Operators of indoor substations send people along live switchgear every day to read meters, feel for hot joints and listen for discharge. It is dull work and exposes them to arc faults. They need a wheeled inspection robot that patrols by itself, stops at a cabinet and reads it. It must return a sharp picture, a heat image and the ultrasound of partial discharge, and report SF6 and ozone in the room air. People work in the same aisles, so it needs stop buttons on both sides. One technician must be able to change the battery without a hoist.

The rooms are dry, with painted concrete floors, door sills, ramps and sometimes an open cable trench. The maker is a small robot builder with two fitters.

| Need | Target or limit |
|---|---|
| Volume | 50 a year |
| Width | 550 mm at most |
| Height when travelling | 1,400 mm at most |
| Aisle for turning on the spot | 1,000 mm, head in any position |
| Camera axis over the floor | 600 mm or lower to 1,750 mm or higher |
| View | 300° around, 75° up and down |
| Mass | 90 kg at most |
| Speed on the level | 0.8 m/s |
| Floor | ramps of 1:12, sills of 10 mm |
| Open trench | stops before it |
| Running time | 8 h at 125 W average |
| Supply | 25.6 V nominal, the site standard |
| Existing dock | two contacts, 88 mm high, 52 mm apart |
| Force of the moving head on a person | 150 N at most |
| Openings beside moving parts | safe for fingers, ISO 13857 |
| Build cost | about €16,000 each |
| Tooling | €60,000 in all |

**Design reasoning**

**What the aisle and the cabinets ask**

The camera has to travel 1,150 mm on a machine that may stand only 1,400 mm high when it drives. The base is narrow and the load sits high, so mass belongs low down. I allow 81 kg, about what the modelled parts add up to, or 795 N. A 1:12 ramp then pulls back with 795/12 = 66 N.

**Turning on the spot**

Car steering can't turn in place. Four sideways-rolling wheels can, but they need four gearmotors, and their small rollers suit sills badly. Two driven wheels at mid-length with four casters do it with two motors. The pan axis is 295 mm ahead of the axle and the head's farthest corner is 147 mm from that axis, so the robot sweeps a circle of 2 × 442 = 884 mm.

**Keeping six wheels on the floor**

On a rigid chassis the drive tyres would hang about 7.6 mm clear at the foot of a ramp: the front casters rise 165/12 = 13.8 mm, and 205/370 of that appears at the axle. Springs would cure this, but they would also push a tall, leaning body further over. Each drive wheel therefore shares a rocker with a front caster. The pivot is 70 mm ahead of the axle and the caster touches the floor at 165 mm, so 95/165 = 58% of the rocker's load stays on the driven tyre.

A 10 mm sill turns the rocker about 4.7° one way and 2.6° the other; rubber stops allow 6° and 4°. The arms are milled from 6061 and the caster beams are 8 mm steel.

**Wheel drive**

A 3,000 rpm servo through 25:1 gives 120 rpm, or 0.94 m/s on a 150 mm tyre. Its torque is 0.48 × 25 × 0.9 = 10.8 N m, rated at 10. The ramp needs 66 × 0.075 / 2 = 2.5 N m per wheel. With the centre of mass about 9 mm behind the axle and the front casters swivelled forward, a tyre carries up to 795 × 196 / 275 × 135 / 168 / 2 = 228 N on the edge of a 10 mm sill, which it meets 37 mm ahead of the axle. Climbing it then needs about 228 N × 37 mm = 8.4 N m. The brake holds 6 N m. Two ball bearings in each arm carry the wheel, so its weight doesn't hang on the gearbox shaft.

**Getting 1,150 mm of lift out of a low machine**

A fixed column fails on height. Travel of 1,150 mm, a 114 mm carriage and a 52 mm pulley at each end add up to 1,368 mm, so the column would start 32 mm above the floor, 86 mm below the chassis plate. A telescope with a second motor on the mast fits, but that motor needs its own brake and power cables on a moving part.

I use one motor and let the mast's motion drive the carriage. A ball screw lifts the mast 700 mm. A pinion near the mast's foot rolls along a fixed rack and turns a belt, which lifts the carriage by nearly the same again. The pinion's pitch circle is 150.8 mm round and the pulley's 150 mm, so the two strokes differ by 0.5%. The camera axis runs from 538 to 1,934 mm.

The nut carries the mast plus twice the carriage and head, estimated at 205 N. The 200 W motor gives 0.64 × 2π × 0.9 / 0.005 = 724 N. The screw hangs from bearings at its top, so this weight pulls on it and can't buckle it.

To protect people, the upward torque is limited to 0.42 N m, or 475 N at the nut. Less the weight, and halved by the doubling, that leaves about 135 N at the head. Downward torque is limited to 0.05 N m for the same result.

**A mast that can be built from the front**

The mast is an extruded 6063 channel with milled seats for four rails. A closed tube would hide the belt, carriage and cable, so its face is two separate extruded strips, screwed on last. Four guide blocks, in pairs 161 mm apart, hold the mast. The screw stands 9 mm behind the axle. About its axis, 6 kg of carriage and head, 9 kg of mast and the rack's reaction load each pair with (59 × 304 + 87 × 84 + 59 × 42) / 161 = 172 N.

The head hangs on a 6 mm fin that runs in an 8 mm slot. Two folded guards repeat this slot lower down, and the mast's foot is cut back 21 mm behind their outer face.

**The head**

The zoom and thermal cameras sit in pods on either side of a turret, with the discharge microphones behind them. Pan and tilt each use a small stepper, a steel worm and a 50-tooth bronze wheel, giving 0.2 × 50 × 0.33 = 3.3 N m. Pods of 2 kg that are 30 mm out of balance ask 0.6 N m. The worms lock themselves, so neither axis needs a brake. A slip ring takes the wires through the pan axis.

**Frame and covers at 50 a year**

The tooling budget settles the covers. Ten large injection moulds don't fit in €60,000, so the ten large covers are thermoformed from ABS, trimmed and painted. The shells are made as left and right halves so that they draw sideways out of the tool.

The frame needs no tooling: a 6 mm laser-cut steel chassis plate low down, with aluminium plates and stock 30 × 30 profile above. Most round metal parts are turned. Small shapes that follow the curved skin, such as the lamp lenses, are printed. Lidar, drives, computer, casters, guides and ball screw are bought.

**Energy, stopping and cables**

Eight hours at 125 W take 1,000 Wh; the 25.6 V, 50 Ah pack holds 1,280 Wh. It weighs 11.5 kg and lies on the chassis plate at the rear.

From 0.94 m/s, braking at 1.6 m/s² takes 276 mm, plus 28 mm of delay. The drop sensors see the floor 340 mm ahead of the front casters. Close to obstacles the robot creeps at 0.05 m/s, and a pressed bumper then stops it in about 5 mm of the 8 mm by which it stands proud at the rear.

The head's cable passes two energy chains, one for each lift stage, with a plug pair between them on the mast's back.

**Assembly and service**

Posts, casters and wheel modules go on the chassis first. The mast is built, belted and wired on the bench with its face open, then hung on the side rails by its guide plates. The tower follows in one piece, then electronics, battery, covers and head. The battery slides out backwards on runners once the skirts and its retainer are off and its pressure feet are backed off.

**Check against the brief**

- Volume, 50 a year: the processes suit it, with forming tools for ten covers and dies for the mast's extrusions; the two fitters' hours are to be tested.
- Width: met, 473 mm over the stop buttons.
- Travelling height: met, 1,254 mm at the dome camera.
- Turning: met, 884 mm.
- Camera height: met, 538 to 1,934 mm.
- View: the head turns 360° and tilts 90° each way. With the camera above the body, the mast hides about 45° from each camera, one arc beside the other, so each camera meets 300° but both together see only about 270°; lower down the body hides nearly 90° at the back: missed there. When the head looks sideways, the hood behind the turret blocks one of the two cameras from about 37° down (78 mm of drop in 105 mm), so 75° down is missed there too. Question for the buyer: may the robot turn itself to show both cameras the rest?
- Mass: 81 kg is an estimate; to be tested on scales.
- Speed: met, 0.94 m/s with the mast down; 0.3 m/s with it raised.
- Ramps and sills: torque and rocker travel suffice. Grip is to be tested; from a standstill, with both tyres against a 10 mm sill, it takes a friction of about 37 / 65 = 0.57.
- Trench: to be tested, 304 mm against 340 mm. It needs a friction of about 0.35.
- Running time: met by capacity, using 78% of the pack; the 125 W average is to be tested.
- Supply and dock: met, 25.6 V, contacts 88 mm high and 52 mm apart.
- Head force: to be tested, about 135 N expected.
- Finger safety: missed. ISO 13857 asks for 20 mm of depth behind an 8 mm slot; the mast's foot keeps it, but the carriage runs 4 mm behind the mast's face. The slots in the mast's sides, where the guide plates reach in, are 9 mm wide and would need more still. Cover bands fixed to fin and guide plates must close these slots and wind up inside the mast, with no edge less than 20 mm behind the guards' outer face. Their room in the mast is still to be shown, and their drag on the lift to be tested.
- Battery change: met, the 11.5 kg pack slides out at chassis height, and one person can lift that without a hoist.
- Stop buttons: met, one on each side, 927 mm up.
- Readings: the zoom and thermal cameras, two 40 kHz microphones and an SF6 and ozone sensor at the fan's intake are drawn, but their performance isn't shown. The buyer must give the meter sizes, distances and alarm levels to test them against. The software for patrolling and finding a cabinet isn't in the model either, and is to be tested on site.
- Build cost and tooling: not costed. Before release, quotes for the tools and dies must be added up against €60,000, and parts and fitters' hours against €16,000. The single lift motor, formed covers and stock-profile frame help with both limits.

Weak spots: the carriage has no brake or fall arrest of its own, so a broken belt drops the head. The carriage needs a catch that grips the mast when the belt goes slack, tested by cutting one. With the centre of mass an estimated 9 mm behind the axle and the rear casters turned inward, a backward push of about 795 × 156 / 1,000 = 124 N at 1 m height can tip it backward. The wheels must stand farther apart, lengthwise and across, within the 550 mm of width and the 1,000 mm aisle, and the drop sensors must look as much farther ahead. Whether that is enough has to be worked out for pushes from every side, mast up, and tested. The head reaches up to 168 mm beyond the front bumper and relies on the sensors. It needs a safety-rated scanner that slows it to 0.05 m/s before the head can reach anyone, leaning in or not, and a contact edge on the head that then stops it, tested against 150 N. Sills can't be climbed in reverse, and that stays open: may the robot always turn and cross them forward? If the buyer says no, the rear casters and the wheels' share of the load must change.

**A head that drops, a body that tips**

None of these changes is in the model that follows. The slots, the falling head, the tipping and the head's reach hold up its release, and so do the view and the sills in reverse until the buyer agrees to the turning, and the costs until they are added up.

design.py (build123d, millimetres) builds the pieces and their assembly, and ends with product, the parts list, where each made piece names the folder of its shop programs. Its other words: bodies: what moves as one, the first standing still; joins: how the copies of a body hold; joints: a tree, each at 0 in the pose drawn; stops: copies that meet at the end of a range; couples: gears, screws, belts and cables; rolls: how it runs on the floor; order: each copy with the way it comes from, and how far; show: about six seconds of the product at work; along: threaded on before the wire is fixed; bends: pressed aside as the other moves; yearly: how many are made in a year; spec: the ratings, loads, sizes and flows of such a product; drives: what moves each axis; tools: tool points with their payload; unit: two parts of one bought reducer or screw; harnesses: wires and cables with their ends, holds and runs, cut to length. Part 1 of 6:

FILE: design.py
"""Wheeled switchgear room inspection robot: differential drive, doubling mast, two-camera pan-tilt head.

x points forward from the drive axle, y to the robot's left. Chassis, tower, lift and cover pieces have the floor under
the axle as their origin, head pieces the pan axis, pod pieces the tilt axis, round pieces their own axis.
Metal threads, set screws too, go together with medium-strength threadlocker, but for those that hold plastic pieces, which
it would craze; screw, rack and worms are greased.
"""
import math
from collections import defaultdict
from contextlib import contextmanager
from functools import cache

from build123d import *


ADD, CUT, KEEP = Mode.ADD, Mode.SUBTRACT, Mode.INTERSECT
FORE, AFT, LEFT, RIGHT, UP, DOWN = (1, 0, 0), (-1, 0, 0), (0, 1, 0), (0, -1, 0), (0, 0, 1), (0, 0, -1)
SIDES = (-1, 1)  # right, left
CLEAR = {2: 2.4, 2.5: 2.9, 3: 3.4, 4: 4.5, 5: 5.5, 6: 6.6, 8: 9}  # ISO 273, medium


# ---------------------------------------------------------------- features
def at(x, y, z, way=UP, across=None):
    """A place whose z axis points that way."""
    return Plane((x, y, z), x_dir=across or (LEFT if way[0] else FORE), z_dir=way).location


def square(pitch, other=None):
    return [(u * pitch / 2, v * (other or pitch) / 2) for u in SIDES for v in SIDES]


def ring_of(d, count, start=0):
    turns = [math.radians(start + k * 360 / count) for k in range(count)]
    return [(d / 2 * math.cos(t), d / 2 * math.sin(t)) for t in turns]


def mirrored(half):
    """A whole outline from the half that has its second coordinate positive."""
    return [*half, *[(p[0], -p[1], *p[2:]) for p in half[::-1] if p[1]]]


def rect(u0, u1, v0, v1, r=0):
    return [(u0, v0, r), (u1, v0, r), (u1, v1, r), (u0, v1, r)]


def outline(corners):
    """A sketch from corners (u, v) or (u, v, radius)."""
    with BuildSketch() as sketch:
        with BuildLine():
            Polyline(*[c[:2] for c in corners], close=True)
        make_face()
        for u, v, r in [c for c in corners if len(c) > 2 and c[2]]:
            fillet(sketch.vertices().sort_by_distance((u, v, 0))[0], r)
    return sketch.sketch


def bent(line, t, r=None):
    """The section of a sheet that lies to the left of a line with square corners (to the right for negative t)."""
    r = r or abs(t)
    ways = [(Vector(b) - Vector(a)).normalized() for a, b in zip(line, line[1:])]
    near, far = [], []
    for point, before, after in zip(line, [ways[0], *ways], [*ways, ways[-1]]):
        turn = before.cross(after).Z * t
        shift = Vector(UP).cross(before + after if turn else before) * t
        near.append((*point, 0 if not turn else r + abs(t) if turn > 0 else r))
        far.append((point[0] + shift.X, point[1] + shift.Y, 0 if not turn else r if turn > 0 else r + abs(t)))
    return near + far[::-1]


def prism(axis, shape, start, end, mode=ADD):
    """Extrudes a sketch or its corners: (y, z) along X, (x, z) along Y, (x, y) along Z."""
    plane, way = {"X": (Plane.YZ.offset(start), FORE), "Y": (Plane.XZ.offset(-start), LEFT), "Z": (Plane.XY.offset(start), UP)}[axis]
    extrude(plane * (outline(shape) if isinstance(shape, list) else shape), end - start, dir=way, mode=mode)


def block(x0, x1, y0, y1, z0, z1, mode=ADD):
    with Locations(((x0 + x1) / 2, (y0 + y1) / 2, (z0 + z1) / 2)):
        Box(abs(x1 - x0), abs(y1 - y0), abs(z1 - z0), mode=mode)


def rod(d, start, end, places=(Location(),), mode=ADD):
    """A cylinder along the z axis of each place."""
    with Locations(*[p * Pos(0, 0, (start + end) / 2) for p in places]):
        Cylinder(d / 2, abs(end - start), mode=mode)


def drill(places, d, depth, start=0):
    """Holes that go in against the z axis of each place."""
    rod(d, -depth, -start, places, CUT)


def lead_in(places, d, size=0.5):
    """A 45 degree chamfer at the mouth of holes of that diameter."""
    with Locations(*[p * Pos(0, 0, -size / 2) for p in places]):
        Cone(d / 2, d / 2 + size, size, mode=CUT)


def countersink(places, m, depth):
    """Seats for ISO 10642 screws."""
    drill(places, CLEAR[m], depth)
    lead_in(places, CLEAR[m], (2.24 * m - CLEAR[m]) / 2)


def turned(profile, mode=ADD):
    """Revolves corners (diameter, z) or (diameter, z, radius) about z."""
    revolve(Plane.XZ * outline([(p[0] / 2, *p[1:]) for p in profile]), Axis.Z, mode=mode)


def tube(bore, d, start, end):
    return [(bore, start), (d, start), (d, end), (bore, end)]


def gear(module, teeth, backlash):
    """A sketch of involute teeth of 20 degrees; one of them points along x."""
    pitch, angle = module * teeth / 2, math.radians(20)
    base, radii = pitch * math.cos(angle), [pitch + module * k for k in (-1.25, -0.8, -0.3, 0.3, 1)]
    roll = lambda r: math.tan(math.acos(min(base / r, 1))) - math.acos(min(base / r, 1))
    half = lambda r: (math.pi * module / 2 - backlash) / (2 * pitch) + roll(pitch) - roll(r)
    spot = lambda r, k, s: (r * math.cos(math.tau * k / teeth + s * half(r)), r * math.sin(math.tau * k / teeth + s * half(r)))
    edges = []
    for k in range(teeth):
        rising, falling = [spot(r, k, -1) for r in radii], [spot(r, k, 1) for r in radii[::-1]]
        edges += [Edge.make_spline(rising), Edge.make_line(rising[-1], falling[0]), Edge.make_spline(falling), Edge.make_line(falling[-1], spot(radii[0], k + 1, -1))]
    return Face(Wire(edges))


def other_hand(piece):
    with BuildPart() as part:
        add(piece.mirror(Plane.XZ))
    return part.part


# ---------------------------------------------------------------- sizes: covers
HALF_WIDTH, CORNER, CROWN = 225, 90, 0.03
WALL, LAP = 3, 3.5  # the grey shells lie LAP under the white ones
HEM_Z, NOSE_Z, SEAM_Z, SEAM = 58, 170, 450, 1
NOSE_X, NOSE_SEAM_X, NOSE_CORNER, CREASE_Z, CREASE = 264, 38, 88, 118, 3
ARCH_D, ARCH_Z, LINER_BORE, LINER_T = 196, 78, 166, 2
# The body seen from the side: x and z on its middle plane, then x and z where it has rounded into the flat flank.
BODY = [(-263, 20, -171, 20), (-261, 200, -170, 200), (-256, 424, -166, 424), (-248, 636, -160, 636), (-238, 803, -152, 795),
        (-229, 895, -147, 875), (-219, 938, -144, 912), (-201, 970, -139, 942), (-168, 1000, -124, 972), (-130, 1027, -103, 998),
        (-82, 1058, -64, 1031), (-34, 1090, -19, 1066), (24, 1126, 18, 1094), (63, 1135, 34, 1102), (92, 1128, 43, 1099),
        (109, 1100, 47, 1082), (115, 1050, 48, 1045), (115, 980, 48, 980), (115, 850, 47, 850), (113, 600, 44, 600),
        (111, 300, 42, 300), (110, 20, 42, 20)]
# The white shells' edge against the grey ones, from the shoulder's tip down to the nose.
EDGE = [(110, 1128), (65, 1091), (18, 1045), (-30, 996), (-66, 957), (-82, 937), (-91, 914), (-99, 851), (-108, 757), (-114, 641),
        (-118, 500), (-118, 430), (-114, 385), (-101, 344), (-74, 302), (-27, 251), (28, 201), (66, 178)]
TIP_X, SHOULDER_X, TUCK = 94, 52, 8
PANEL_EDGE_X, PANEL_TOP = 46, 859
FRONT_LIGHT = [(208, 831), (208, 821), (164, 792), (164, 640), (155, 640), (155, 797)]  # y, z
FRONT_LAMP, LAMP_TAIL = (159.5, 660), 12
REAR_LIGHT_X, REAR_LIGHT_Z, REAR_LAMP_Y = -187, 163, 175
SIDE_Y = HALF_WIDTH - LAP
CONTROL_X, STOP_Z, STOP_CUP_D, CUP_DEPTH = -28, 927, 47, 5  # the whole mushroom stands clear of the cup's rim
SERVICE_BUTTONS_Z = (770, 735)  # on the left: reset, and brake release
SLITS_Z = (828, 839, 850)
CONTROL_Z = (686, 799)
JACK_Z, USB_Z, HDMI_Z, BUTTON_Z = 786, 763, 742, 708
VENT_X, VENT_Z, VENT_D = -118, 240, 2.5
INTAKE_D = 4  # the left skirt's holes
VENT_HOLES = [(VENT_X + 10 * u, VENT_Z + 10 * v) for u in range(-4, 5) for v in range(-3, 4)]
DOOR_HALF, DOOR_Z, SILL_Z, HOOK_Y = 128, (476, 936), 492, 60
DOOR_SCREWS = [(s * 114, z) for s in SIDES for z in (510, 900)]
SONAR_Y, CONTACT_Y, SONAR_Z = 66, 26, 88
LIDAR_X = 175
DOME_X, PEDESTAL_D, NECK_HALF, NECK_TOP, PEDESTAL_TOP, COLLAR_Z, COLLAR_TOP = -68, 140, 61, 1121, 1133, 1145, 1170
DISPLAY_LEAN = math.radians(22)
DISPLAY = at(-228, 0, 1069, (-math.cos(DISPLAY_LEAN), 0, math.sin(DISPLAY_LEAN)), RIGHT)  # the middle of its face
DISPLAY_W, DISPLAY_H, BEZEL_T, DISPLAY_T = 250, 176, 30, 40
NECK_WALL, COLLAR_FLOOR = 2, 6
NECK_SCREWS = [DISPLAY * at(s * NECK_HALF, v, -55, (s, 0, 0)) for s in SIDES for v in (-12, 13, 38)]
PILLARS = [(-112, 0), (-55, -44), (-55, 44)]
DOME_SCREWS = ring_of(121, 3)
BEZEL_SCREWS, YOKE_SCREWS = square(180, 160), [(x, y + 13) for x, y in square(75, 50)]
LUG_REACH, LUG_T, LUG_W = 16, 12, 32
WHITE_LUG_Y, GREY_LUG_Y = HALF_WIDTH - WALL - LUG_REACH - 0.1, SIDE_Y - WALL - LUG_REACH - 0.1  # 0.1 for the glue
GREY_LUG_X, NOSE_LUGS = (-60, 8, 15), [(122, 204.4), (158, 203.7)]
LOW_STUD_X, COVER_POST_X, TOP_STUD_X, STUD_L, COVER_POST_L, WAIST_D, WAIST_Z = -120, -146, -117, 19, 70, 8, 3
SKIRT_SCREW, SEAM_SCREWS, BRACKET_FEET = (32, 107), [(65, 425), (65, 464)], [(-224, s * 65) for s in SIDES]  # y, z on the back; x, y on the deck
SENSOR_PANEL_HALF, SENSOR_PANEL_Z = 131, (66, 110)

# ---------------------------------------------------------------- sizes: chassis and wheels
FLOOR_Z, CHASSIS_Z, CHASSIS_X, CHASSIS_Y = 118, 124, 250, 216  # the chassis plate's underside and top
WHEEL_D, RIM_D, WHEEL_W, AXLE_Z = 150, 116, 38, 75
GEARBOX_L, SERVO_L = 68, 105  # two planetary stages; a 60 servo with its brake and encoder
FLANGE_Y, WHEEL_OUT = GEARBOX_L + SERVO_L + 4, 7  # the gearmotor's face; the wheel begins WHEEL_OUT beyond it
BOSS_T, HUB_BEARINGS, HUB_SHOULDER, HUB_FACE, RIM_WEB = 12, (7, 16), 25, 34.5, 6  # from the gearmotor's face
# Each swing arm is a rocker, with a drive wheel behind its pivot and a front caster ahead of it. Its levers share out the weight,
# so all six wheels follow a ramp or a sill, and no spring pushes the robot over when it leans.
ARM_Y, ARM_T, ARM_END, PIVOT_X, PIVOT_Z = 158, 21, 128, 70, 80
SWING, DROOP = 6, 4  # the drive wheel rises 19 and sinks 13 against its caster; a 12 sill takes 5.7 and 3.2 degrees
BEAM_T, BEAM_SCREWS, BUMP_X, REBOUND, SHOULDER_L, REBOUND_T = 8, [(94, ARM_Y), (118, ARM_Y)], 191, (127, 134), 40, 6
SERVO_HOLES, WHEEL_HOLES = ring_of(70, 4, 45), ring_of(42, 5, 90)  # 60 servo flange: pilot 50, holes on 70
PIVOT_HOLES = [(0, -12), (0, 12)]
CASTERS, CASTER_HOLES, CASTER_D, TRAIL = square(370, 300), square(46), 75, 20  # as far out as they can swivel within the bumpers
CASTER_H, CASTER_W = 93, 60
BAR_X, BAR_Z, BAR_HOLES = 246, 53, [(231, -45), (231, 45)]
BUMPER_X, BUMPER_Y, BUMPER_R, BUMPER_END, BUMPER_Z, CARRIER_T = 274, 229, 92, 86, 38, 10
BUMPER_T, BUMPER_STROKE = 15, 10  # the edge switches after 2; lenses, contacts and covers lie 8 or more behind its face
HANGERS = [(107, -207), (107, 207)]
LINER_SCREWS = [at(u * 96, s * CHASSIS_Y, (FLOOR_Z + CHASSIS_Z) / 2, (0, s, 0)) for s in SIDES for u in SIDES]
DROP_YAW, DROP_PITCH, DROP_BLOCK, DROP_T = 18, 20, (20, 30, 25), 10  # each sees the floor 340 ahead of its caster and 50 outside its track
DROPS = [Pos(227, s * 107, FLOOR_Z - DROP_BLOCK[2] / 2) * Rot(0, 0, s * DROP_YAW) for s in SIDES]
DROP_FACE, DROP_HOLES, DROP_BLOCK_HOLES = Rot(0, DROP_PITCH, 0) * at(0, 0, 0, FORE), ring_of(22, 2), [(-13, -8), (-13, 8)]
DROP_WINDOW, DROP_WINDOW_D = (118, 93), 14  # y, z
BATTERY_X, BATTERY_HALF, BATTERY_H, STRAPS_X, STRAP_Y = (-245, -80), 130, 210, (-220, -128), 150
PAD_T, PAD_L, FENCE_T, PAD_HOLES, PAD_SINK = 4, 156, 3.5, [(-25, -16), (25, -16)], 0.5
PADS = [Pos(-170, s * (BATTERY_HALF + 1), CHASSIS_Z) * Rot(0, 0, 90 - 90 * s) for s in SIDES]
STRAP_HALF, STRAP_GAP, PRESSURE_Y = BATTERY_HALF + 6, 17, 108  # the straps stand clear of the pack; their pressure feet have 4 of travel each way
RETAINER_Z, BATTERY_STOP_T, BATTERY_STOP_HOLES = 215, 8, [(BATTERY_X[1] + 11, s * 12) for s in SIDES]
LIDAR_HOLES, LIDAR_Z, LIDAR_PLUG_X = ring_of(64, 4, 45), 130, 165
MOTOR_WAY, REAR_WAY, FRONT_WAY = (-58, 45), (-92, 150), (106, 106)  # cable ways
EDGING_T, EDGING_LEG = 1, 3  # a grommet strip lines the motors' ways, where the cables slide with the rockers

# ---------------------------------------------------------------- sizes: tower
POST, POST_Y = 30, 99
DECK_Z, DECK_T, TOP_Z, TOP_T = 385, 5, 917, 8  # upper faces
LOWER_POSTS = [(x, s * y) for x, y in ((-175, 150), (4, 156)) for s in SIDES]
REAR_POST_X, FRONT_POST_X, SIDE_RAIL_X, SIDE_RAIL_TOP = -72, 6, 36, 1093
UPPER_POSTS = [(x, s * POST_Y) for x in (REAR_POST_X, FRONT_POST_X) for s in SIDES]
LINKS_Z = (430, 885)
PANEL_X, PANEL_T, PANEL_SCREWS_Z = -91, 4, (435, 600, 890)  # its face toward the door
UNITS = {"right drive": (-50, 510), "left drive": (50, 510), "mast drive": (42, 828), "computer": (-65, 828), "router": (117, 828)}  # y, z
UNIT_EARS = [(0, -57), (0, 57)]
MAIN_BOARD, MAIN_BOARD_Z, BOARD_T = (220, 130), 692, 1.6
MAIN_BOARD_HOLES = [*square(2 * POST_Y, 120), (-26, -60), (26, -60), (0, 60)]
VENT_SCREWS, VENT_T, VENT_Y, FAN_T, RELAY_X = square(50), 4, LOWER_POSTS[1][1] + POST / 2, 15, -195
DUCT_W, DUCT_H, DUCT_L = 94, 74, HALF_WIDTH - WALL - 0.5 - VENT_Y - VENT_T - FAN_T
AIR_SEAT, AIR_HOLES = at(10, DUCT_H / 2 + 5, 18.5, LEFT), ring_of(48, 2)  # on top of the fan's duct

# ---------------------------------------------------------------- sizes: lift
MAST_X0, MAST_X1, MAST_HALF, MAST_TOP = 42, 101, 80, 1700
SLOT_X, SLOT_TOP, CAP_SCREW = (50, 59), 1636, (54, 1650)
MAST_DOWN, MAST_UP = 500, 200
FOOT_Z, BODY_Z, CAP_Z = 670, 682, 1690
WEB_X0, WEB_X1, WING_X, WALL_Y, STRIP_SEAM_X, STRIP_T, STRIP_GRIP = 66, 71, (70, 74), 72, 88, 2, 5  # the web's middle, and its wings outside the rails
SEAT_X0, SEAT_X1, SEAT_Z, RAIL_Y, RAIL_W = 68, 73, (684, 1625), 42, 12  # the rails' milled seats
FIN_W, FIN_SLOT, FIN_ROOT_X = 6, 8, 97
END_SCREWS = {4: [(66, -74), (66, 74)], 3: [(82, -76), (82, 76)]}
RAIL_H, BLOCK_H, BLOCK_L, BLOCK_HOLES = 8, 13, 35, square(20, 15)  # MGN12C, tapped M3 x 3.5
BACK_RAIL, FRONT_RAIL = (690, 920), (778, 832)  # lower end and length
BACK_RAIL_HOLES, FRONT_RAIL_HOLES = (10, *range(60, 920, 75)), (*range(16, 832, 75), 816)
STOP_PINS = [(s * RAIL_Y, z) for s in SIDES for z in (FRONT_RAIL[0] - 2.5, sum(FRONT_RAIL) + 2.5)]  # the rubber buffers are met 12 and 5 sooner
GUIDES_Z, GUIDE_SCREWS_Z = (912, 1073), (905, 992, 1080)
GUARD_X, GUARD_Y, GUARD_T, GUARD_Z, GUARD_SCREWS_Z, RAMP_H = 104.5, MAST_HALF + 2, 3, (155, 885), (190, 520, 850), 60
WELL_Y = GUARD_Y + GUARD_T + 0.5  # where the grey shells end
CARRIAGE_X, CARRIAGE_Z, CARRIAGE_BLOCKS_Z = (SEAT_X1 + BLOCK_H, SEAT_X1 + BLOCK_H + 6), (1290, 1404), (1307.5, 1386.5)
CLAMP_Y, CLAMP_Z, CLAMP_SCREWS = (18, 32), 1347, [(11, -7), (11, 7)]
CLAMP_TEETH, BELT_PITCH = 8, 5  # HTD 5M
CLAMP_HALF = CLAMP_TEETH * BELT_PITCH / 2
SCREW_X, LEAD, MOTOR_Z = -9, 5, 985
NUT_HOLES = [ring_of(38, 8)[k] for k in (0, 1, 7)]  # DIN 69051 flange
SEAT_HOLES, HOUSING_HOLES = ring_of(42, 3, 90), square(42)
BUFFERS = [(78, -28), (78, 28)]
PINION_Z, BELT_L, PULLEY_TURN, RACK_X, PINION_X = 715, 2000, 150, (26, 40), (27, 39)
IDLER_Z, IDLER_TRAVEL, STUD_FLATS = PINION_Z + (BELT_L - PULLEY_TURN) / 2, 5, 12  # the idler is jacked this far either way
IDLER_BEARING_X, SLIDE_T, SLIDE_W, SLIDE_TOP = (73.2, 80.2), 12, 25, 30
JACK_SCREW = Pos(WEB_X0 - SLIDE_T / 2, 0, MAST_TOP - 5.5)
DIVIDER_X, DIVIDER_POSTS = (84, 85), [*[(-8, z) for z in range(770, 1591, 205)], (0, 1680)]
PINION_SET_X, PULLEY_SET_X = 42.8, 87.5  # set screws, over the keys
KEY_W, KEY_L, KEY_SEAT, KEYWAY, KEYS_X = 3, 16, 3.2, 6.4, (38, 82.5)  # DIN 6885 for a 10 shaft
MODULE, PINION_TEETH, BACKLASH = 1.5, 32, 0.08
PINION_R = MODULE * PINION_TEETH / 2
RACK_GAPS, RACK_SCREWS_Z, RACK_SCREW_Y, CARRIER_SCREWS_Z = (-110, 46), range(215, 896, 170), -33, (200, 550, 900)
LIMITS_Z, LIMIT_Y = (176, 876), -35  # the switches' faces are 2 from the mast's foot
PULLEY_D, BELT_T, BELT_X, BELT_W = 46.6, 1.7, 72.8, 9  # HTD 5M, 30 teeth
PULLEY_X, HUB_END_X = (BELT_X - 0.8, BELT_X + BELT_W + 0.8), 92
CHAIN_Y, CABLE_D, CABLE_RISE, ANCHOR_HOLES = 65, 5.5, 18, (-18, -29)
CHAIN_HALF, CHAIN_WALL, CHAIN_HOLE = 6, 1.2, 4  # each end link has a screw hole
FRAME_ANCHOR_Z, BACK_ANCHOR_Z, FOOT_ANCHOR_Z, MAST_ANCHOR_Z, MAST_PLUG_Z = 660, 810, 722, 1268, 757
TONGUE_Y, TONGUE_Z, CHAIN_BENDS_Z = -21, 1420, (920, 1532)
LEGS_X = (PANEL_X + PANEL_T + CABLE_RISE, MAST_X0 - CABLE_RISE, WING_X[1] + CABLE_RISE)  # the energy chains' legs
MAST_CHAIN, CARRIAGE_CHAIN = Pos(sum(LEGS_X[:2]) / 2, CHAIN_Y, CHAIN_BENDS_Z[0]), Pos(LEGS_X[2], (CHAIN_Y + TONGUE_Y) / 2, CHAIN_BENDS_Z[1]) * Rot(0, 0, 90)
CHAIN_SEATS = [at(x, y, z + CHAIN_HOLE, way) * Pos(0, 0, CHAIN_WALL - CHAIN_HALF) for x, y, z, way in (
    (LEGS_X[0], CHAIN_Y, FRAME_ANCHOR_Z, FORE), (LEGS_X[1], CHAIN_Y, BACK_ANCHOR_Z, AFT), (LEGS_X[2], CHAIN_Y, MAST_ANCHOR_Z, FORE), (LEGS_X[2], TONGUE_Y, TONGUE_Z, RIGHT))]
STRIP_Z = (BODY_Z + 0.5, CAP_Z - 0.5)
STRIP_SCREWS = {s: [at(STRIP_SEAM_X, s * 75.5, (BODY_Z + CAP_Z) / 2 + v, FORE) for v in range(-475, 476, 190)] for s in SIDES}
BACK_SCREWS = [at(MAST_X0, y, z, AFT) for y, z in ((-64, FOOT_Z + 6), (52, FOOT_Z + 6), (-55, CAP_Z + 5), (55, CAP_Z + 5))]
STAYS = [(CAP_SCREW[0] - 1, s * (MAST_HALF - 9)) for s in SIDES]
FLANK_SCREWS = [at(CAP_SCREW[0], s * MAST_HALF, CAP_SCREW[1], (0, s, 0)) for s in SIDES]

# ---------------------------------------------------------------- sizes: head, from the pan axis at its underside
PAN_X, HEAD_Z = 295, 1370
HEAD = Pos(PAN_X, 0, HEAD_Z)
BRACKET_X, FIN_TIP_X, ARM_X, HEAD_HALF, HEAD_TOP, CEILING, BRACKET_HALF = -186, -170, -166, 56, 70, 65, 22
SHELF_X, SHELF_T, SHELF_SCREWS = -153, 12, [(-158, y) for y in (-15, 0, 15)]  # the bracket's shelf, on which the housing hangs
HEAD_WAY_Z, HEAD_WAY_D = 20, 4.4  # the wires' way through the fin
BRACKET_SCREWS, BRACKET_SINK = [at(-179, -BRACKET_HALF, z, RIGHT) for z in (12, 55)], 5.5
CHIN_X, CHIN_Z = -51, 11
FLOOR_SCREWS, CHIN_SCREWS = [(x, s * 53) for x in (-150, -62) for s in SIDES], [(x, s * 53) for x in (-12, 32) for s in SIDES]
HOOD_X, HOOD_HALF, HOOD_Z, HOOD_TIP_X, EAR = (-152, -43), 105, (27, 87), 15, (-87, 57)
HOOD_SCREWS = [(-130, 0), (-58, -46), (-58, 46)]
PAN_PINS = ring_of(68, 2, 90)
TILT_RANGE, TILT_PIN_R, TILT_PIN_TURN = 90, 16, -30  # the stop pin lies this far round from the cameras' axis
PAN_BASE_D, PAN_FACE, PAN_BASE_HOLES, SPINDLE_HOLES = 82, 102, ring_of(60, 3, 60), ring_of(44, 4, 45)
TURRET_Z, TURRET_TOP, TURRET_HALF, TURRET_ROOM, TILT_Z = 107, 205, 40, 33, 165
TURRET = [(-88, TURRET_Z, 6), (52, TURRET_Z, 8), (52, TURRET_TOP, 12), (-66, TURRET_TOP, 24), (-103, 181, 5)]
LID_SCREWS, LID_PINS = [(-80, 112), (44, 112), (44, 197), (-58, 201), (-97, 179)], [(0, 201.5), (-50, 111.5)]
WORM_MODULE, WORM_D, WHEEL_TEETH, WORM_BACKLASH, DOG_D, DOG_Z = 0.8, 14, 50, 0.04, 2.5, 9  # ISO 4028 M4 dog point
WORM_LEAD, HELIX = math.pi * WORM_MODULE, math.degrees(math.atan(WORM_MODULE / WORM_D))
WHEEL_PITCH_D = WORM_MODULE * WHEEL_TEETH / math.cos(math.radians(HELIX))
WHEEL_TIP, WORM_REACH = WHEEL_PITCH_D + 2 * WORM_MODULE, (WORM_D + WHEEL_PITCH_D + WORM_BACKLASH) / 2
PAN_WORM, TILT_WORM = (0, WORM_REACH, 43), (0, -11, TILT_Z - WORM_REACH)
STEPPER_FACE, MOUNT_T, MOUNT_H, STEPPER_HOLES, MOUNT_HOLES = -32, 6, 22, square(31), (-9, 9)  # NEMA 17: pilot 22, holes 31
THRUST_Z = 5  # from the mount's face to the bearing that takes the worm's 200 N of thrust
STEPPER_GAP = 0.4  # the stepper's flange stands clear of its mount, so that its screws clamp that bearing
PAN_MOUNT_HOLES, PAN_MOUNT_SINK = [(STEPPER_FACE + MOUNT_T / 2, WORM_REACH + v) for v in MOUNT_HOLES], 2  # their play sets the pan worm's mesh
SLIP_POSTS, SLIP_Z, SLIP_L, SLIP_HOLES = [(-22, -30), (22, -30)], 30, 26, ring_of(19, 2, 90)
HEAD_BOARD, HEAD_BOARD_X, HEAD_BOARD_HOLES = (84, 90), -110, square(74, 80)
POD_Y, POD_W, POD_H, POD_R, POD_END, POD_FACE, POD_BACK = 83, 66, 84, 9, 54, 62, -57
SHIELD_TIP, SHIELD_HEM, SHIELD_SCREWS_X = 75, 21, (-35, 35)
POD_HOLES, HUB_HOLES, SLED_HOLES_X, CAMERA_H = square(53, 71), ring_of(30, 3, 30), (-12, 12), 48
SWITCH_X, SWITCH_L, SWITCH_HOLES = 20, 40, ring_of(26, 2)  # the cameras' network switch, on the zoom camera


# ---------------------------------------------------------------- chassis and wheels
def lower_screws():
    return [at(x, y, FLOOR_Z, DOWN) for x, y in LOWER_POSTS + [(SIDE_RAIL_X, s * POST_Y) for s in SIDES]]


def drop_screws():
    return [p * Pos(u, v, CHASSIS_Z - p.position.Z) for p in DROPS for u, v in DROP_BLOCK_HOLES]


def cable_way(x, y, more=0):
    return rect(x - 14 - more, x + 14 + more, y - 16 - more, y + 16 + more, 10 + more)


def make_chassis_plate():
    top = lambda spots: [Pos(x, y, CHASSIS_Z) for x, y in spots]
    both = lambda spots: [(x, s * y) for x, y in spots for s in SIDES]
    ends = lambda spots: [(s * x, y) for x, y in spots for s in SIDES]
    t = CHASSIS_Z - FLOOR_Z
    with BuildPart() as part:
        prism("Z", mirrored([(-CHASSIS_X, CHASSIS_Y, 82), (-74, CHASSIS_Y, 4), (-74, 181, 4), (74, 181, 4), (74, CHASSIS_Y, 4), (CHASSIS_X, CHASSIS_Y, 82)]), FLOOR_Z, CHASSIS_Z)
        for x, y in [*both([MOTOR_WAY, FRONT_WAY]), REAR_WAY, (LIDAR_PLUG_X, 0)]:
            prism("Z", cable_way(x, y), FLOOR_Z, CHASSIS_Z, CUT)
        drill(top([(x + u, y + v) for x, y in CASTERS[:2] for u, v in CASTER_HOLES] + both([REBOUND]) + BUFFERS), 6, t)
        drill(top(both([(x, STRAP_Y) for x in STRAPS_X]) + BATTERY_STOP_HOLES), 5, t)
        drill(top([(SCREW_X + u, v) for u, v in SEAT_HOLES]), 4, t)
        drill([p * Pos(u, v) for p in PADS for u, v in PAD_HOLES], 3, t)
        drill(LINER_SCREWS, 3, 9)
        drill(top(both([(PIVOT_X, ARM_Y + v) for _, v in PIVOT_HOLES])), CLEAR[6], t)
        drill(top(both([*NOSE_LUGS, (LOW_STUD_X, WHITE_LUG_Y)]) + [(LIDAR_X + u, v) for u, v in LIDAR_HOLES]), CLEAR[4], t)
        drill(top([(SCREW_X, 0)]), 20, t)
        countersink(lower_screws(), 8, t)
        countersink([Rot(0, 0, turn) * p for turn in (0, 180) for p in drop_screws()], 3, t)
        countersink(top(ends(BAR_HOLES + HANGERS)), 4, t)
    return part.part


@cache
def make_swing_arm_left():
    top, eye, outer = CASTER_H - AXLE_Z, PIVOT_Z - AXLE_Z, ARM_Y + ARM_T / 2 - FLANGE_Y
    axle, pivot = at(0, 0, 0, LEFT), at(PIVOT_X, outer - ARM_T, eye, RIGHT)
    with BuildPart() as part:  # the gearmotor's plate lies within the rim; the lever is cranked inward, clear of the tyre
        prism("Y", mirrored([(-31, 31, 4), (31, 31, 6), (46, top)]), 0, BOSS_T)
        block(32, 46, outer, 0, -top, top)
        prism("Y", [(32, -top), (46, -top), (PIVOT_X, eye - 12, 20), (ARM_END, eye - 12, 4), (ARM_END, top), (32, top)], outer - ARM_T, outer)
        rod(52, BOSS_T, HUB_SHOULDER + 2, [axle])
        for d, depth in ((50, 3.5), (42, HUB_SHOULDER), (37, HUB_SHOULDER + 2)):  # gearbox pilot H7, bearing seat H7, lip
            rod(d, 0, depth, [axle], CUT)
        lead_in([at(0, 0, 0, RIGHT)], 50)
        drill([at(x, BOSS_T, z, LEFT) for x, z in SERVO_HOLES], CLEAR[5], BOSS_T)
        drill([pivot], 14, ARM_T)
        lead_in([pivot], 14)
        drill([Pos(x, y - FLANGE_Y, top) for x, y in BEAM_SCREWS], 8, 2 * top)
    return part.part


def make_swing_arm_right():
    return other_hand(make_swing_arm_left())


def make_caster_beam():
    (x, y), w = CASTERS[3], CASTER_W / 2
    with BuildPart() as part:  # turned over, it serves on the right
        prism("Z", [(PIVOT_X + 15, ARM_Y - 14, 4), (REBOUND[0] - 12, y - w, 8), (x + w, y - w, 8), (x + w, y + w, 8), (PIVOT_X + 15, y + w, 4)], -BEAM_T / 2, BEAM_T / 2)
        for spots, d in ((BEAM_SCREWS, CLEAR[8]), ([REBOUND], 13), ([(x + u, y + v) for u, v in CASTER_HOLES], 6)):
            drill([Pos(u, v, BEAM_T / 2) for u, v in spots], d, BEAM_T)
    return part.part


def make_caster_spacer():
    with BuildPart() as part:
        block(-CASTER_W / 2, CASTER_W / 2, -CASTER_W / 2, CASTER_W / 2, CASTER_H, FLOOR_Z)
        drill([Pos(u, v, FLOOR_Z) for u, v in CASTER_HOLES], CLEAR[6], FLOOR_Z - CASTER_H)
    return part.part


def make_pivot_block():
    top = FLOOR_Z - PIVOT_Z
    with BuildPart() as part:
        prism("X", [(-20, -12, 1), (-20, top), (20, top), (20, -12, 1), (10.7, -12, 1), (10.7, 21, 5.5), (-10.7, 21, 5.5), (-10.7, -12, 1)], -12, 12)
        rod(10, -20, 20, [at(0, 0, 0, LEFT)], CUT)
        lead_in([at(0, -20, 0, RIGHT)], 10)
        drill([Pos(u, v, top) for u, v in PIVOT_HOLES], 6, 14)
    return part.part


def make_pivot_bush():
    with BuildPart() as part:
        turned([(10.6, 0), (13.4, 0), (14.06, 0.6), (14.06, ARM_T), (10.6, ARM_T), (10, ARM_T - 0.3), (10, 0.3)])
    return part.part


def make_pivot_pin():
    with BuildPart() as part:  # groove for DIN 6799 8
        turned([(0, -3), (14, -3), (15, -2.5), (15, 0), (9.92, 0), (9.92, 40.2), (8, 40.2), (8, 41.3), (9.92, 41.3), (9.92, 43.2), (8.4, 44), (0, 44)])
    return part.part


def make_spacer(bore, d, length):
    with BuildPart() as part:
        turned([(bore, 0), (d, 0), (d, length - 0.3), (d - 0.6, length), (bore, length)])
    return part.part


def make_wheel_spacer():
    return make_spacer(37, 41.9, HUB_BEARINGS[0] - 3.1)


def make_wheel_hub():
    clip, face = HUB_BEARINGS[0], HUB_FACE
    with BuildPart() as part:  # z from the gearmotor's face; groove for DIN 471 25, keyway DIN 6885 5
        turned([(15, 3.8), (24.4, 3.8), (25, 4.1), (25, clip - 1.3), (23.9, clip - 1.3), (23.9, clip), (25, clip), (25, HUB_SHOULDER), (29, HUB_SHOULDER), (29, face - 6),
                (54, face - 6), (54, face), (21.96, face), (21.96, face + 2), (21, face + 2.5), (14, face + 2.5), (14, 4.3)])
        block(0, 9.3, -2.5, 2.5, 0, face + 2.5, CUT)
        drill([Pos(u, v, face) for u, v in WHEEL_HOLES], 5, 6)
    return part.part


def make_wheel_rim():
    w, seat = WHEEL_W, HUB_FACE - WHEEL_OUT
    with BuildPart() as part:
        turned([(106, 0), (RIM_D - 2, 0), (RIM_D, 1), (RIM_D, w - 2), (RIM_D - 2, w - 1), (106, w - 1), (102, w - 3), (64, w - 3), (58, seat + RIM_WEB),
                (22, seat + RIM_WEB), (22, seat + 0.5), (23, seat), (106, seat, 3)])
        drill([Pos(u, v, w) for u, v in WHEEL_HOLES], CLEAR[5], 20)
    return part.part


def make_tyre():
    with BuildPart() as part:
        turned([(RIM_D, 0), (WHEEL_D - 1, 0, 8), (WHEEL_D, WHEEL_W / 2), (WHEEL_D - 1, WHEEL_W, 8), (RIM_D, WHEEL_W)])
    return part.part


def make_hub_cap():
    with BuildPart() as part:
        turned([(0, -3.3), (21.4, -3.3), (22.07, -2.9), (22.07, 0), (25, 0), (25, 4.5, 2), (0, 4.5)])
    return part.part


def make_rebound_washer():
    with BuildPart() as part:  # it grips the screw's shoulder
        turned(tube(7.6, 20, 0, REBOUND_T))
    return part.part


def make_sensor_bar():
    with BuildPart() as part:
        prism("Y", bent([(BAR_X - 24, BAR_Z), (BAR_X, BAR_Z), (BAR_X, FLOOR_Z), (BAR_X - 24, FLOOR_Z)], 2), -84, 84)
        drill([Pos(x, y, FLOOR_Z) for x, y in BAR_HOLES], 5.4, 70)
        for y, d in ((SONAR_Y, 16.4), (CONTACT_Y, 9.2)):
            drill([at(BAR_X, s * y, SONAR_Z, FORE) for s in SIDES], d, 2)
        drill([at(BAR_X, s * SKIRT_SCREW[0], SKIRT_SCREW[1], FORE) for s in SIDES], 5.4, 2)
    return part.part


def make_drop_block():
    length, w, h = DROP_BLOCK
    lean = h / 2 * math.tan(math.radians(DROP_PITCH))
    with BuildPart() as part:
        prism("Y", [(-length, -h / 2), (-lean, -h / 2), (lean, h / 2), (-length, h / 2)], -w / 2, w / 2)
        drill([DROP_FACE * Pos(u, v) for u, v in DROP_HOLES] + [Pos(u, v, h / 2) for u, v in DROP_BLOCK_HOLES], 3, 9)
    return part.part


def bumper_line(inset, end=BUMPER_END):
    return mirrored([(end, BUMPER_Y - inset), (BUMPER_X - inset, BUMPER_Y - inset, BUMPER_R - inset)])


def make_bumper_carrier():
    with BuildPart() as part:
        prism("Z", bumper_line(BUMPER_STROKE, 100) + bumper_line(BUMPER_STROKE + 20, 100)[::-1], BAR_Z - CARRIER_T, BAR_Z)
        prism("Z", rect(BAR_X - 24, BAR_X + 6, -60, 60, 5), BAR_Z - CARRIER_T, BAR_Z)
        drill([Pos(x + 1.5, y, BAR_Z) for x, y in CASTERS[2:]], CASTER_D + 2 * TRAIL + 7, CARRIER_T)  # room to swivel and to rock
        drill([Pos(x, y, BAR_Z) for x, y in BAR_HOLES + HANGERS], CLEAR[4], CARRIER_T)
    return part.part


def make_bumper_post():
    length = FLOOR_Z - BAR_Z
    with BuildPart() as part:
        rod(16, 0, length)
        drill([at(0, 0, length), at(0, 0, 0, DOWN)], 4, 14)
    return part.part


def make_charging_contact():
    with BuildPart() as part:
        turned([(0, -21), (4.6, -21), (6, -20.3), (6, -4), (4.6, -4), (4.6, -2), (6, -2), (6, 0), (20, 0), (20, 16, 3), (0, 16)])
    return part.part


def make_contact_bush():
    with BuildPart() as part:
        turned([(6.2, -1.8), (9, -1.8), (9, 0), (20, 0), (20, 3), (6.2, 3)])
    return part.part


def strap(half, height, screw_y):
    toe = screw_y + 10
    with BuildPart() as part:
        prism("X", bent([(-toe, 0), (-half, 0), (-half, height), (half, height), (half, 0), (toe, 0)], 2), -15, 15)
        drill([Pos(0, s * screw_y, 2) for s in SIDES], 6.2, 2)
    return part.part


def make_battery_strap():
    height = PAD_T + BATTERY_H + STRAP_GAP
    with BuildPart() as part:
        add(strap(STRAP_HALF, height, STRAP_Y))
        drill([Pos(0, s * PRESSURE_Y, height + 2) for s in SIDES], 8.7, 2)
    return part.part


def make_battery_retainer():
    return strap(STRAP_HALF + 3, LOWER_POSTS[1][0] - POST / 2 - BATTERY_X[0], LOWER_POSTS[1][1])


def make_battery_pad():
    x, seats = PAD_L / 2, [Pos(u, v, PAD_T - PAD_SINK) for u, v in PAD_HOLES]
    with BuildPart() as part:  # a runner with a fence, both with a lead-in for the pack
        prism("Y", [(-x, 0), (x, 0), (x, 1), (x - 12, PAD_T), (12 - x, PAD_T), (-x, 1)], -30, FENCE_T)
        prism("Z", [(-x, FENCE_T), (-x, 2), (12 - x, 0), (x - 12, 0), (x, 2), (x, FENCE_T)], 0, PAD_T + 10)
        prism("Z", rect(-43, 43, -8, 0, 3), 0, 1.5, CUT)  # room for the tips of the casters' screws
        countersink(seats, 3, PAD_T)
        drill(seats, 7, 0, -PAD_SINK)
    return part.part


def make_battery_stop():
    with BuildPart() as part:  # slotted, to be set against the pack
        prism("Z", rect(BATTERY_X[1], BATTERY_X[1] + 22, -22, 22, 3), 0, BATTERY_STOP_T)
        for x, y in BATTERY_STOP_HOLES:
            prism("Z", rect(x - 4, x + 4, y - 2.9, y + 2.9, 2.8), 0, BATTERY_STOP_T, CUT)
    return part.part


def make_lidar_plate():
    with BuildPart() as part:
        turned(tube(40, 88, 0, LIDAR_Z - CHASSIS_Z))
        rod(CLEAR[4], 0, 10, [Pos(u, v) for u, v in LIDAR_HOLES], CUT)
    return part.part


# ---------------------------------------------------------------- tower
@cache
def post_section():
    """Stock 30 x 30 profile, slot 8, core 6.8 for M8."""
    slot = outline(mirrored([(16, 4.1), (12.8, 4.1), (12.8, 8.2), (10.3, 8.2), (6, 4)]))
    with BuildSketch() as sketch:
        RectangleRounded(POST, POST, 2)
        Circle(3.4, mode=CUT)
        with PolarLocations(0, 4):
            add(slot, mode=CUT)
        with Locations(*square(23.2)):
            Circle(1.8, mode=CUT)
    return sketch.sketch


def post(length):
    with BuildPart() as part:
        prism("Z", post_section(), 0, length)
        drill([at(0, 0, length), at(0, 0, 0, DOWN)], 8, 24)
    return part.part


def make_lower_post():
    return post(DECK_Z - DECK_T - CHASSIS_Z)


def make_upper_post():
    return post(TOP_Z - TOP_T - DECK_Z)


def make_side_rail():
    return post(SIDE_RAIL_TOP - CHASSIS_Z)


def make_upper_deck():
    with BuildPart() as part:
        prism("Z", mirrored([(-240, 214, 70), (20, 214, 4), (20, 80, 2), (-150, 80, 12)]), DECK_Z - DECK_T, DECK_Z)
        for s in SIDES:  # cable ways
            prism("Z", rect(-122, -80, s * 122, s * 170, 12), DECK_Z - DECK_T, DECK_Z, CUT)
        drill([Pos(x, y, DECK_Z) for x, y in LOWER_POSTS + UPPER_POSTS], CLEAR[8], DECK_T)
        drill([Pos(COVER_POST_X, s * WHITE_LUG_Y, DECK_Z) for s in SIDES], CLEAR[4], DECK_T)
        lugs = [*[(x, GREY_LUG_Y) for x in GREY_LUG_X[:2]], (RELAY_X, 30), BRACKET_FEET[1]]
        drill([Pos(x, s * y, DECK_Z) for x, y in lugs for s in SIDES], 4, DECK_T)
    return part.part


def make_top_plate():
    z = TOP_Z - TOP_T
    with BuildPart() as part:
        prism("Z", mirrored([(-129, 214, 4), (-105, 214, 4), (-105, 116, 8), (4, 116, 8), (4, 211, 4), (26, 211, 4), (26, 190, 8), (20, 180, 8)]), z, TOP_Z)
        prism("Z", rect(-82, 40, CHAIN_Y - 10, CHAIN_Y + 10, 5), z, TOP_Z, CUT)
        drill([Pos(x, y, TOP_Z) for x, y in UPPER_POSTS], CLEAR[8], TOP_T)
        drill([Pos(x, y, TOP_Z) for x, y in PILLARS + [(SCREW_X + u, v) for u, v in HOUSING_HOLES]], CLEAR[5], TOP_T)
        drill([Pos(TOP_STUD_X, s * WHITE_LUG_Y, TOP_Z) for s in SIDES], CLEAR[4], TOP_T)
        drill([Pos(GREY_LUG_X[2], s * GREY_LUG_Y, TOP_Z) for s in SIDES], 4, TOP_T)
        drill([Pos(SCREW_X, 0, TOP_Z)], 22, TOP_T)
    return part.part


def make_link_plate():
    with BuildPart() as part:
        prism("Z", rect(-28, 28, -14, 14, 3), 0, 3)
        drill([Pos(s * POST / 2, 0, 3) for s in SIDES], CLEAR[5], 3)
    return part.part


def on_panel(y, z, out=0):
    return at(PANEL_X - out, y, z, AFT, RIGHT)


def make_equipment_panel():
    with BuildPart() as part:
        prism("X", rect(-152, 152, 420, 900, 6), PANEL_X, PANEL_X + PANEL_T)
        for s in SIDES:  # cable ways
            prism("X", rect(s * (CHAIN_Y - 12), s * (CHAIN_Y + 12), 576, 618, 10), PANEL_X, PANEL_X + PANEL_T, CUT)
        drill([on_panel(s * POST_Y, z) for s in SIDES for z in PANEL_SCREWS_Z], CLEAR[5], PANEL_T)
        drill([on_panel(*spot) * Pos(u, v) for spot in UNITS.values() for u, v in UNIT_EARS], 4, PANEL_T)
        drill([on_panel(0, MAIN_BOARD_Z) * Pos(u, v) for u, v in MAIN_BOARD_HOLES], 3, PANEL_T)
        drill([on_panel(CHAIN_Y, FRAME_ANCHOR_Z + v) for v in ANCHOR_HOLES], CLEAR[4], PANEL_T)
    return part.part


def vent_plate():
    reach = VENT_X - LOWER_POSTS[0][0]
    prism("Z", rect(-reach - 13, 33, -33, 33, 4), 0, VENT_T)
    drill([Pos(u, v, VENT_T) for u, v in VENT_SCREWS], 4, VENT_T)
    drill([Pos(-reach, s * 20, VENT_T) for s in SIDES], CLEAR[5], VENT_T)


def grille(t):
    """Slots over a 60 fan, too narrow for a finger."""
    for k, half in enumerate((15, 25, 27, 25, 15), -2):
        prism("Z", rect(-half, half, 11 * k - 3.5, 11 * k + 3.5, 3), 0, t, CUT)


def make_speaker_plate():
    with BuildPart() as part:
        vent_plate()
        drill([Pos(0, 0, VENT_T)], 54, VENT_T)
    return part.part


def make_fan_plate():
    with BuildPart() as part:
        vent_plate()
        grille(VENT_T)
    return part.part


def make_fan_duct():
    w, h = DUCT_W / 2, DUCT_H / 2
    with BuildPart() as part:  # the fan draws room air through it from the skirt's holes, past the air sensor's port
        prism("Z", rect(-w, w, -h, h + 5, 5), 0, DUCT_L)
        prism("Z", rect(2 - w, w - 2, 2 - h, h - 2, 3), 3, DUCT_L, CUT)
        drill([Pos(0, 0, 3)], 56, 3)
        drill([Pos(u, v, 3) for u, v in VENT_SCREWS], CLEAR[4], 3)
        drill([AIR_SEAT], 24, 7)
        drill([AIR_SEAT * Pos(u, v) for u, v in AIR_HOLES], 2.7, 7)
    return part.part


def board(size, holes):
    with BuildPart() as part:
        prism("Z", rect(-size[0] / 2, size[0] / 2, -size[1] / 2, size[1] / 2), 0, BOARD_T)
        drill([Pos(u, v, BOARD_T) for u, v in holes], 3.2, BOARD_T)
    return part.part


def make_main_board():
    return board(MAIN_BOARD, MAIN_BOARD_HOLES)


# ---------------------------------------------------------------- lift
@cache
def mast_section():
    """An open channel. Its web is thickened where the rail seats are milled, and set back between them for the belt."""
    (x0, x1), pad = WING_X, SEAT_X1 + 1.5
    return outline(mirrored([(WEB_X0, 54, 1), (x0, 58, 1), (x0, 70.5, 0.5), (SLOT_X[1], 70.5, 0.5), (SLOT_X[1], MAST_HALF, 0.5), (STRIP_SEAM_X, MAST_HALF, 0.5),
                             (STRIP_SEAM_X, WALL_Y, 0.5), (x1, WALL_Y, 0.5), (x1, 57), (pad, 55), (pad, 34, 1), (WEB_X1, 34, 1)]))


def on_web(y, z, x=WEB_X0):
    return at(x, y, z, AFT, RIGHT)


def idler_slot(w, length, r):
    return rect(-w / 2, w / 2, IDLER_Z - IDLER_TRAVEL - length / 2, IDLER_Z + IDLER_TRAVEL + length / 2, r)

def make_mast_body():
    t, edge = WING_X[1] - WEB_X0, RAIL_Y + RAIL_W / 2
    with BuildPart() as part:
        prism("Z", mast_section(), BODY_Z, CAP_Z)
        for s, shoulder in zip(SIDES, (edge, edge + 1)):  # the right rails lie against a shoulder; the left ones have room to be set parallel
            prism("X", rect(s * (edge - RAIL_W - 1), s * shoulder, *SEAT_Z, 5.5), WEB_X0, SEAT_X0, CUT)
            prism("X", rect(s * (edge - 2 * RAIL_W), s * shoulder, *SEAT_Z, 5.5), SEAT_X1, STRIP_SEAM_X, CUT)
        prism("X", idler_slot(STUD_FLATS + 0.1, 20, 5.5), WEB_X0, WEB_X1, CUT)
        for m, spots in END_SCREWS.items():
            drill([at(x, y, z, way) for x, y in spots for z, way in ((BODY_Z, DOWN), (CAP_Z, UP))], m, 13)
        for (start, _), holes in ((BACK_RAIL, BACK_RAIL_HOLES), (FRONT_RAIL, FRONT_RAIL_HOLES)):
            drill([on_web(s * RAIL_Y, start + z) for s in SIDES for z in holes], 3, t)
        drill([on_web(y, z) for y, z in STOP_PINS], 3.98, t)
        drill([on_web(0, PINION_Z)], 18, t)
        drill([on_web(0, PINION_Z) * Pos(u, v) for u, v in SEAT_HOLES], 4, t)
        drill([on_web(y, z) for y, z in DIVIDER_POSTS + [(CHAIN_Y, z + v) for z in (FOOT_ANCHOR_Z, MAST_ANCHOR_Z) for v in ANCHOR_HOLES]], CLEAR[4], t)
        drill(STRIP_SCREWS[-1] + STRIP_SCREWS[1], 3, 10)
    return part.part


def end_plate(z0, z1):
    """The mast's outline, less the room for its back cover."""
    prism("Z", mirrored([(MAST_X0 + 1.5, MAST_HALF - 1.5, 2), (SLOT_X[1] + 1, MAST_HALF - 1.5, 6), (SLOT_X[1] + 5, MAST_HALF, 2), (MAST_X1, MAST_HALF, 9)]), z0, z1)


def make_mast_foot():
    t = BODY_Z - FOOT_Z
    with BuildPart() as part:
        end_plate(FOOT_Z, BODY_Z)
        back = MAST_X0 + 1.5
        prism("Z", mirrored([(SCREW_X - 10, 21, 3), (back + 5, 21)]), FOOT_Z, BODY_Z)
        fillet([e for e in part.edges().filter_by(Axis.Z) if abs(e.center().X - back) + abs(abs(e.center().Y) - 21) < 0.01], 5.5)
        prism("Z", rect(SCREW_X - 50, SCREW_X + 14.1, -14.1, 14.1, 14), FOOT_Z, BODY_Z, CUT)
        drill([Pos(SCREW_X + u, v, BODY_Z) for u, v in NUT_HOLES], 5, t)
        for m, spots in END_SCREWS.items():
            drill([Pos(x, y, BODY_Z) for x, y in spots], CLEAR[m], t)
        prism("Z", rect(GUARD_X + GUARD_T - 21, MAST_X1 + 10, -22, 22, 5.5), FOOT_Z, BODY_Z, CUT)  # out of reach through the guard's slot
        prism("Z", rect(LEGS_X[2] - 8, MAST_X1 + 10, CHAIN_Y - 7, CHAIN_Y + 5, 5.5), FOOT_Z, BODY_Z, CUT)  # the cable is laid in from the front
        drill(BACK_SCREWS[:2], 3, 10)
    return part.part


def make_mast_cap():
    with BuildPart() as part:
        end_plate(CAP_Z, MAST_TOP)
        for m, spots in END_SCREWS.items():
            countersink([Pos(x, y, MAST_TOP) for x, y in spots], m, MAST_TOP - CAP_Z)
        countersink([Pos(x, y, MAST_TOP) for x, y in STAYS], 4, MAST_TOP - CAP_Z)
        drill([JACK_SCREW], CLEAR[5], MAST_TOP - CAP_Z)
        rod(10, 0, MAST_TOP - CAP_Z, [JACK_SCREW], CUT)
        drill(BACK_SCREWS[2:], 3, 10)
    return part.part


def make_cover_stay():
    with BuildPart() as part:
        block(-5, 5, -7.5, 7.5, CAP_SCREW[1] - 7, CAP_Z)
        drill([Pos(0, 0, CAP_Z)], 4, 14)
        drill([at(1, 7.5, CAP_SCREW[1], LEFT)], 3, 15)
    return part.part


def make_mast_back():
    h = MAST_HALF
    with BuildPart() as part:
        prism("Z", bent([(SLOT_X[1] - 0.2, h), (MAST_X0, h), (MAST_X0, -h), (SLOT_X[1] - 0.2, -h)], 1.5), FOOT_Z, MAST_TOP)
        prism("Y", rect(SLOT_X[0], 80, FOOT_Z - 10, SLOT_TOP, 2), -h, h, CUT)
        prism("X", rect(-28, 28, FOOT_Z - 30, PINION_Z + 28, 14), MAST_X0, MAST_X0 + 2, CUT)
        drill(BACK_SCREWS + FLANK_SCREWS, CLEAR[3], 1.5)
        prism("X", idler_slot(8, 8, 3.5), MAST_X0, MAST_X0 + 2, CUT)  # for the key that locks the idler
        drill([at(MAST_X0, CHAIN_Y, z + v, AFT) for z in (FOOT_ANCHOR_Z, BACK_ANCHOR_Z) for v in ANCHOR_HOLES], CLEAR[4], 1.5)
    return part.part


@cache
def strip_section():
    """Half of the mast's face, with the corner by which it is screwed all along the wall."""
    x = MAST_X1 - STRIP_T
    return outline([(STRIP_SEAM_X, WALL_Y, 0.5), (x, WALL_Y, 1), (x, FIN_SLOT / 2, 0.6), (MAST_X1, FIN_SLOT / 2, 0.6), (MAST_X1, MAST_HALF, 9), (STRIP_SEAM_X, MAST_HALF, 0.5)])


def make_mast_strip():
    with BuildPart() as part:  # turned end for end, it serves on the right
        prism("Z", strip_section(), *STRIP_Z)
        rod(CLEAR[3], 0, STRIP_GRIP, STRIP_SCREWS[1], CUT)
        rod(6, STRIP_GRIP, MAST_X1 - STRIP_SEAM_X, STRIP_SCREWS[1], CUT)
    return part.part


def make_mast_guard():
    x = SIDE_RAIL_X + POST / 2
    with BuildPart() as part:  # two of these close the mast's well; the slot between them runs out under the nose, so no edge lies across it
        prism("Z", bent([(x, POST_Y + 15), (x, GUARD_Y), (GUARD_X, GUARD_Y), (GUARD_X, FIN_SLOT / 2)], GUARD_T), *GUARD_Z)
        for z in GUARD_SCREWS_Z:  # slots to set the gap by a gauge
            prism("X", rect(POST_Y - 4, POST_Y + 4, z - 2.75, z + 2.75, 2.6), x, x + GUARD_T, CUT)
    return part.part


def make_guard_ramp():
    x, z, half = MAST_X1 + 1.5, GUARD_Z[1], (GUARD_Y + GUARD_T - FIN_SLOT / 2) / 2
    with BuildPart() as part:  # a steep wedge on the guard's edge, which sheds a finger; its tongue is glued behind the sheet
        prism("Y", [(x, z), (GUARD_X + GUARD_T, z), (x + 1, z + RAMP_H), (x, z + RAMP_H)], -half, half)
        block(x, GUARD_X, 7 - half, half - 7, z - 20, z)
    return part.part


def make_guide_plate():
    with BuildPart() as part:  # x is the distance from the mast's middle, y the height
        prism("Z", rect(RAIL_Y - 14, POST_Y + POST / 2, GUIDES_Z[0] - 19, SIDE_RAIL_TOP, 3), 0, 4)
        prism("Z", rect(10, 70, GUIDES_Z[0] + 22, GUIDES_Z[1] - 22, 12), 0, 4, CUT)
        drill([Pos(RAIL_Y + u, z + v, 4) for z in GUIDES_Z for u, v in BLOCK_HOLES], CLEAR[3], 4)
        drill([Pos(POST_Y, z, 4) for z in GUIDE_SCREWS_Z], CLEAR[5], 4)
    return part.part
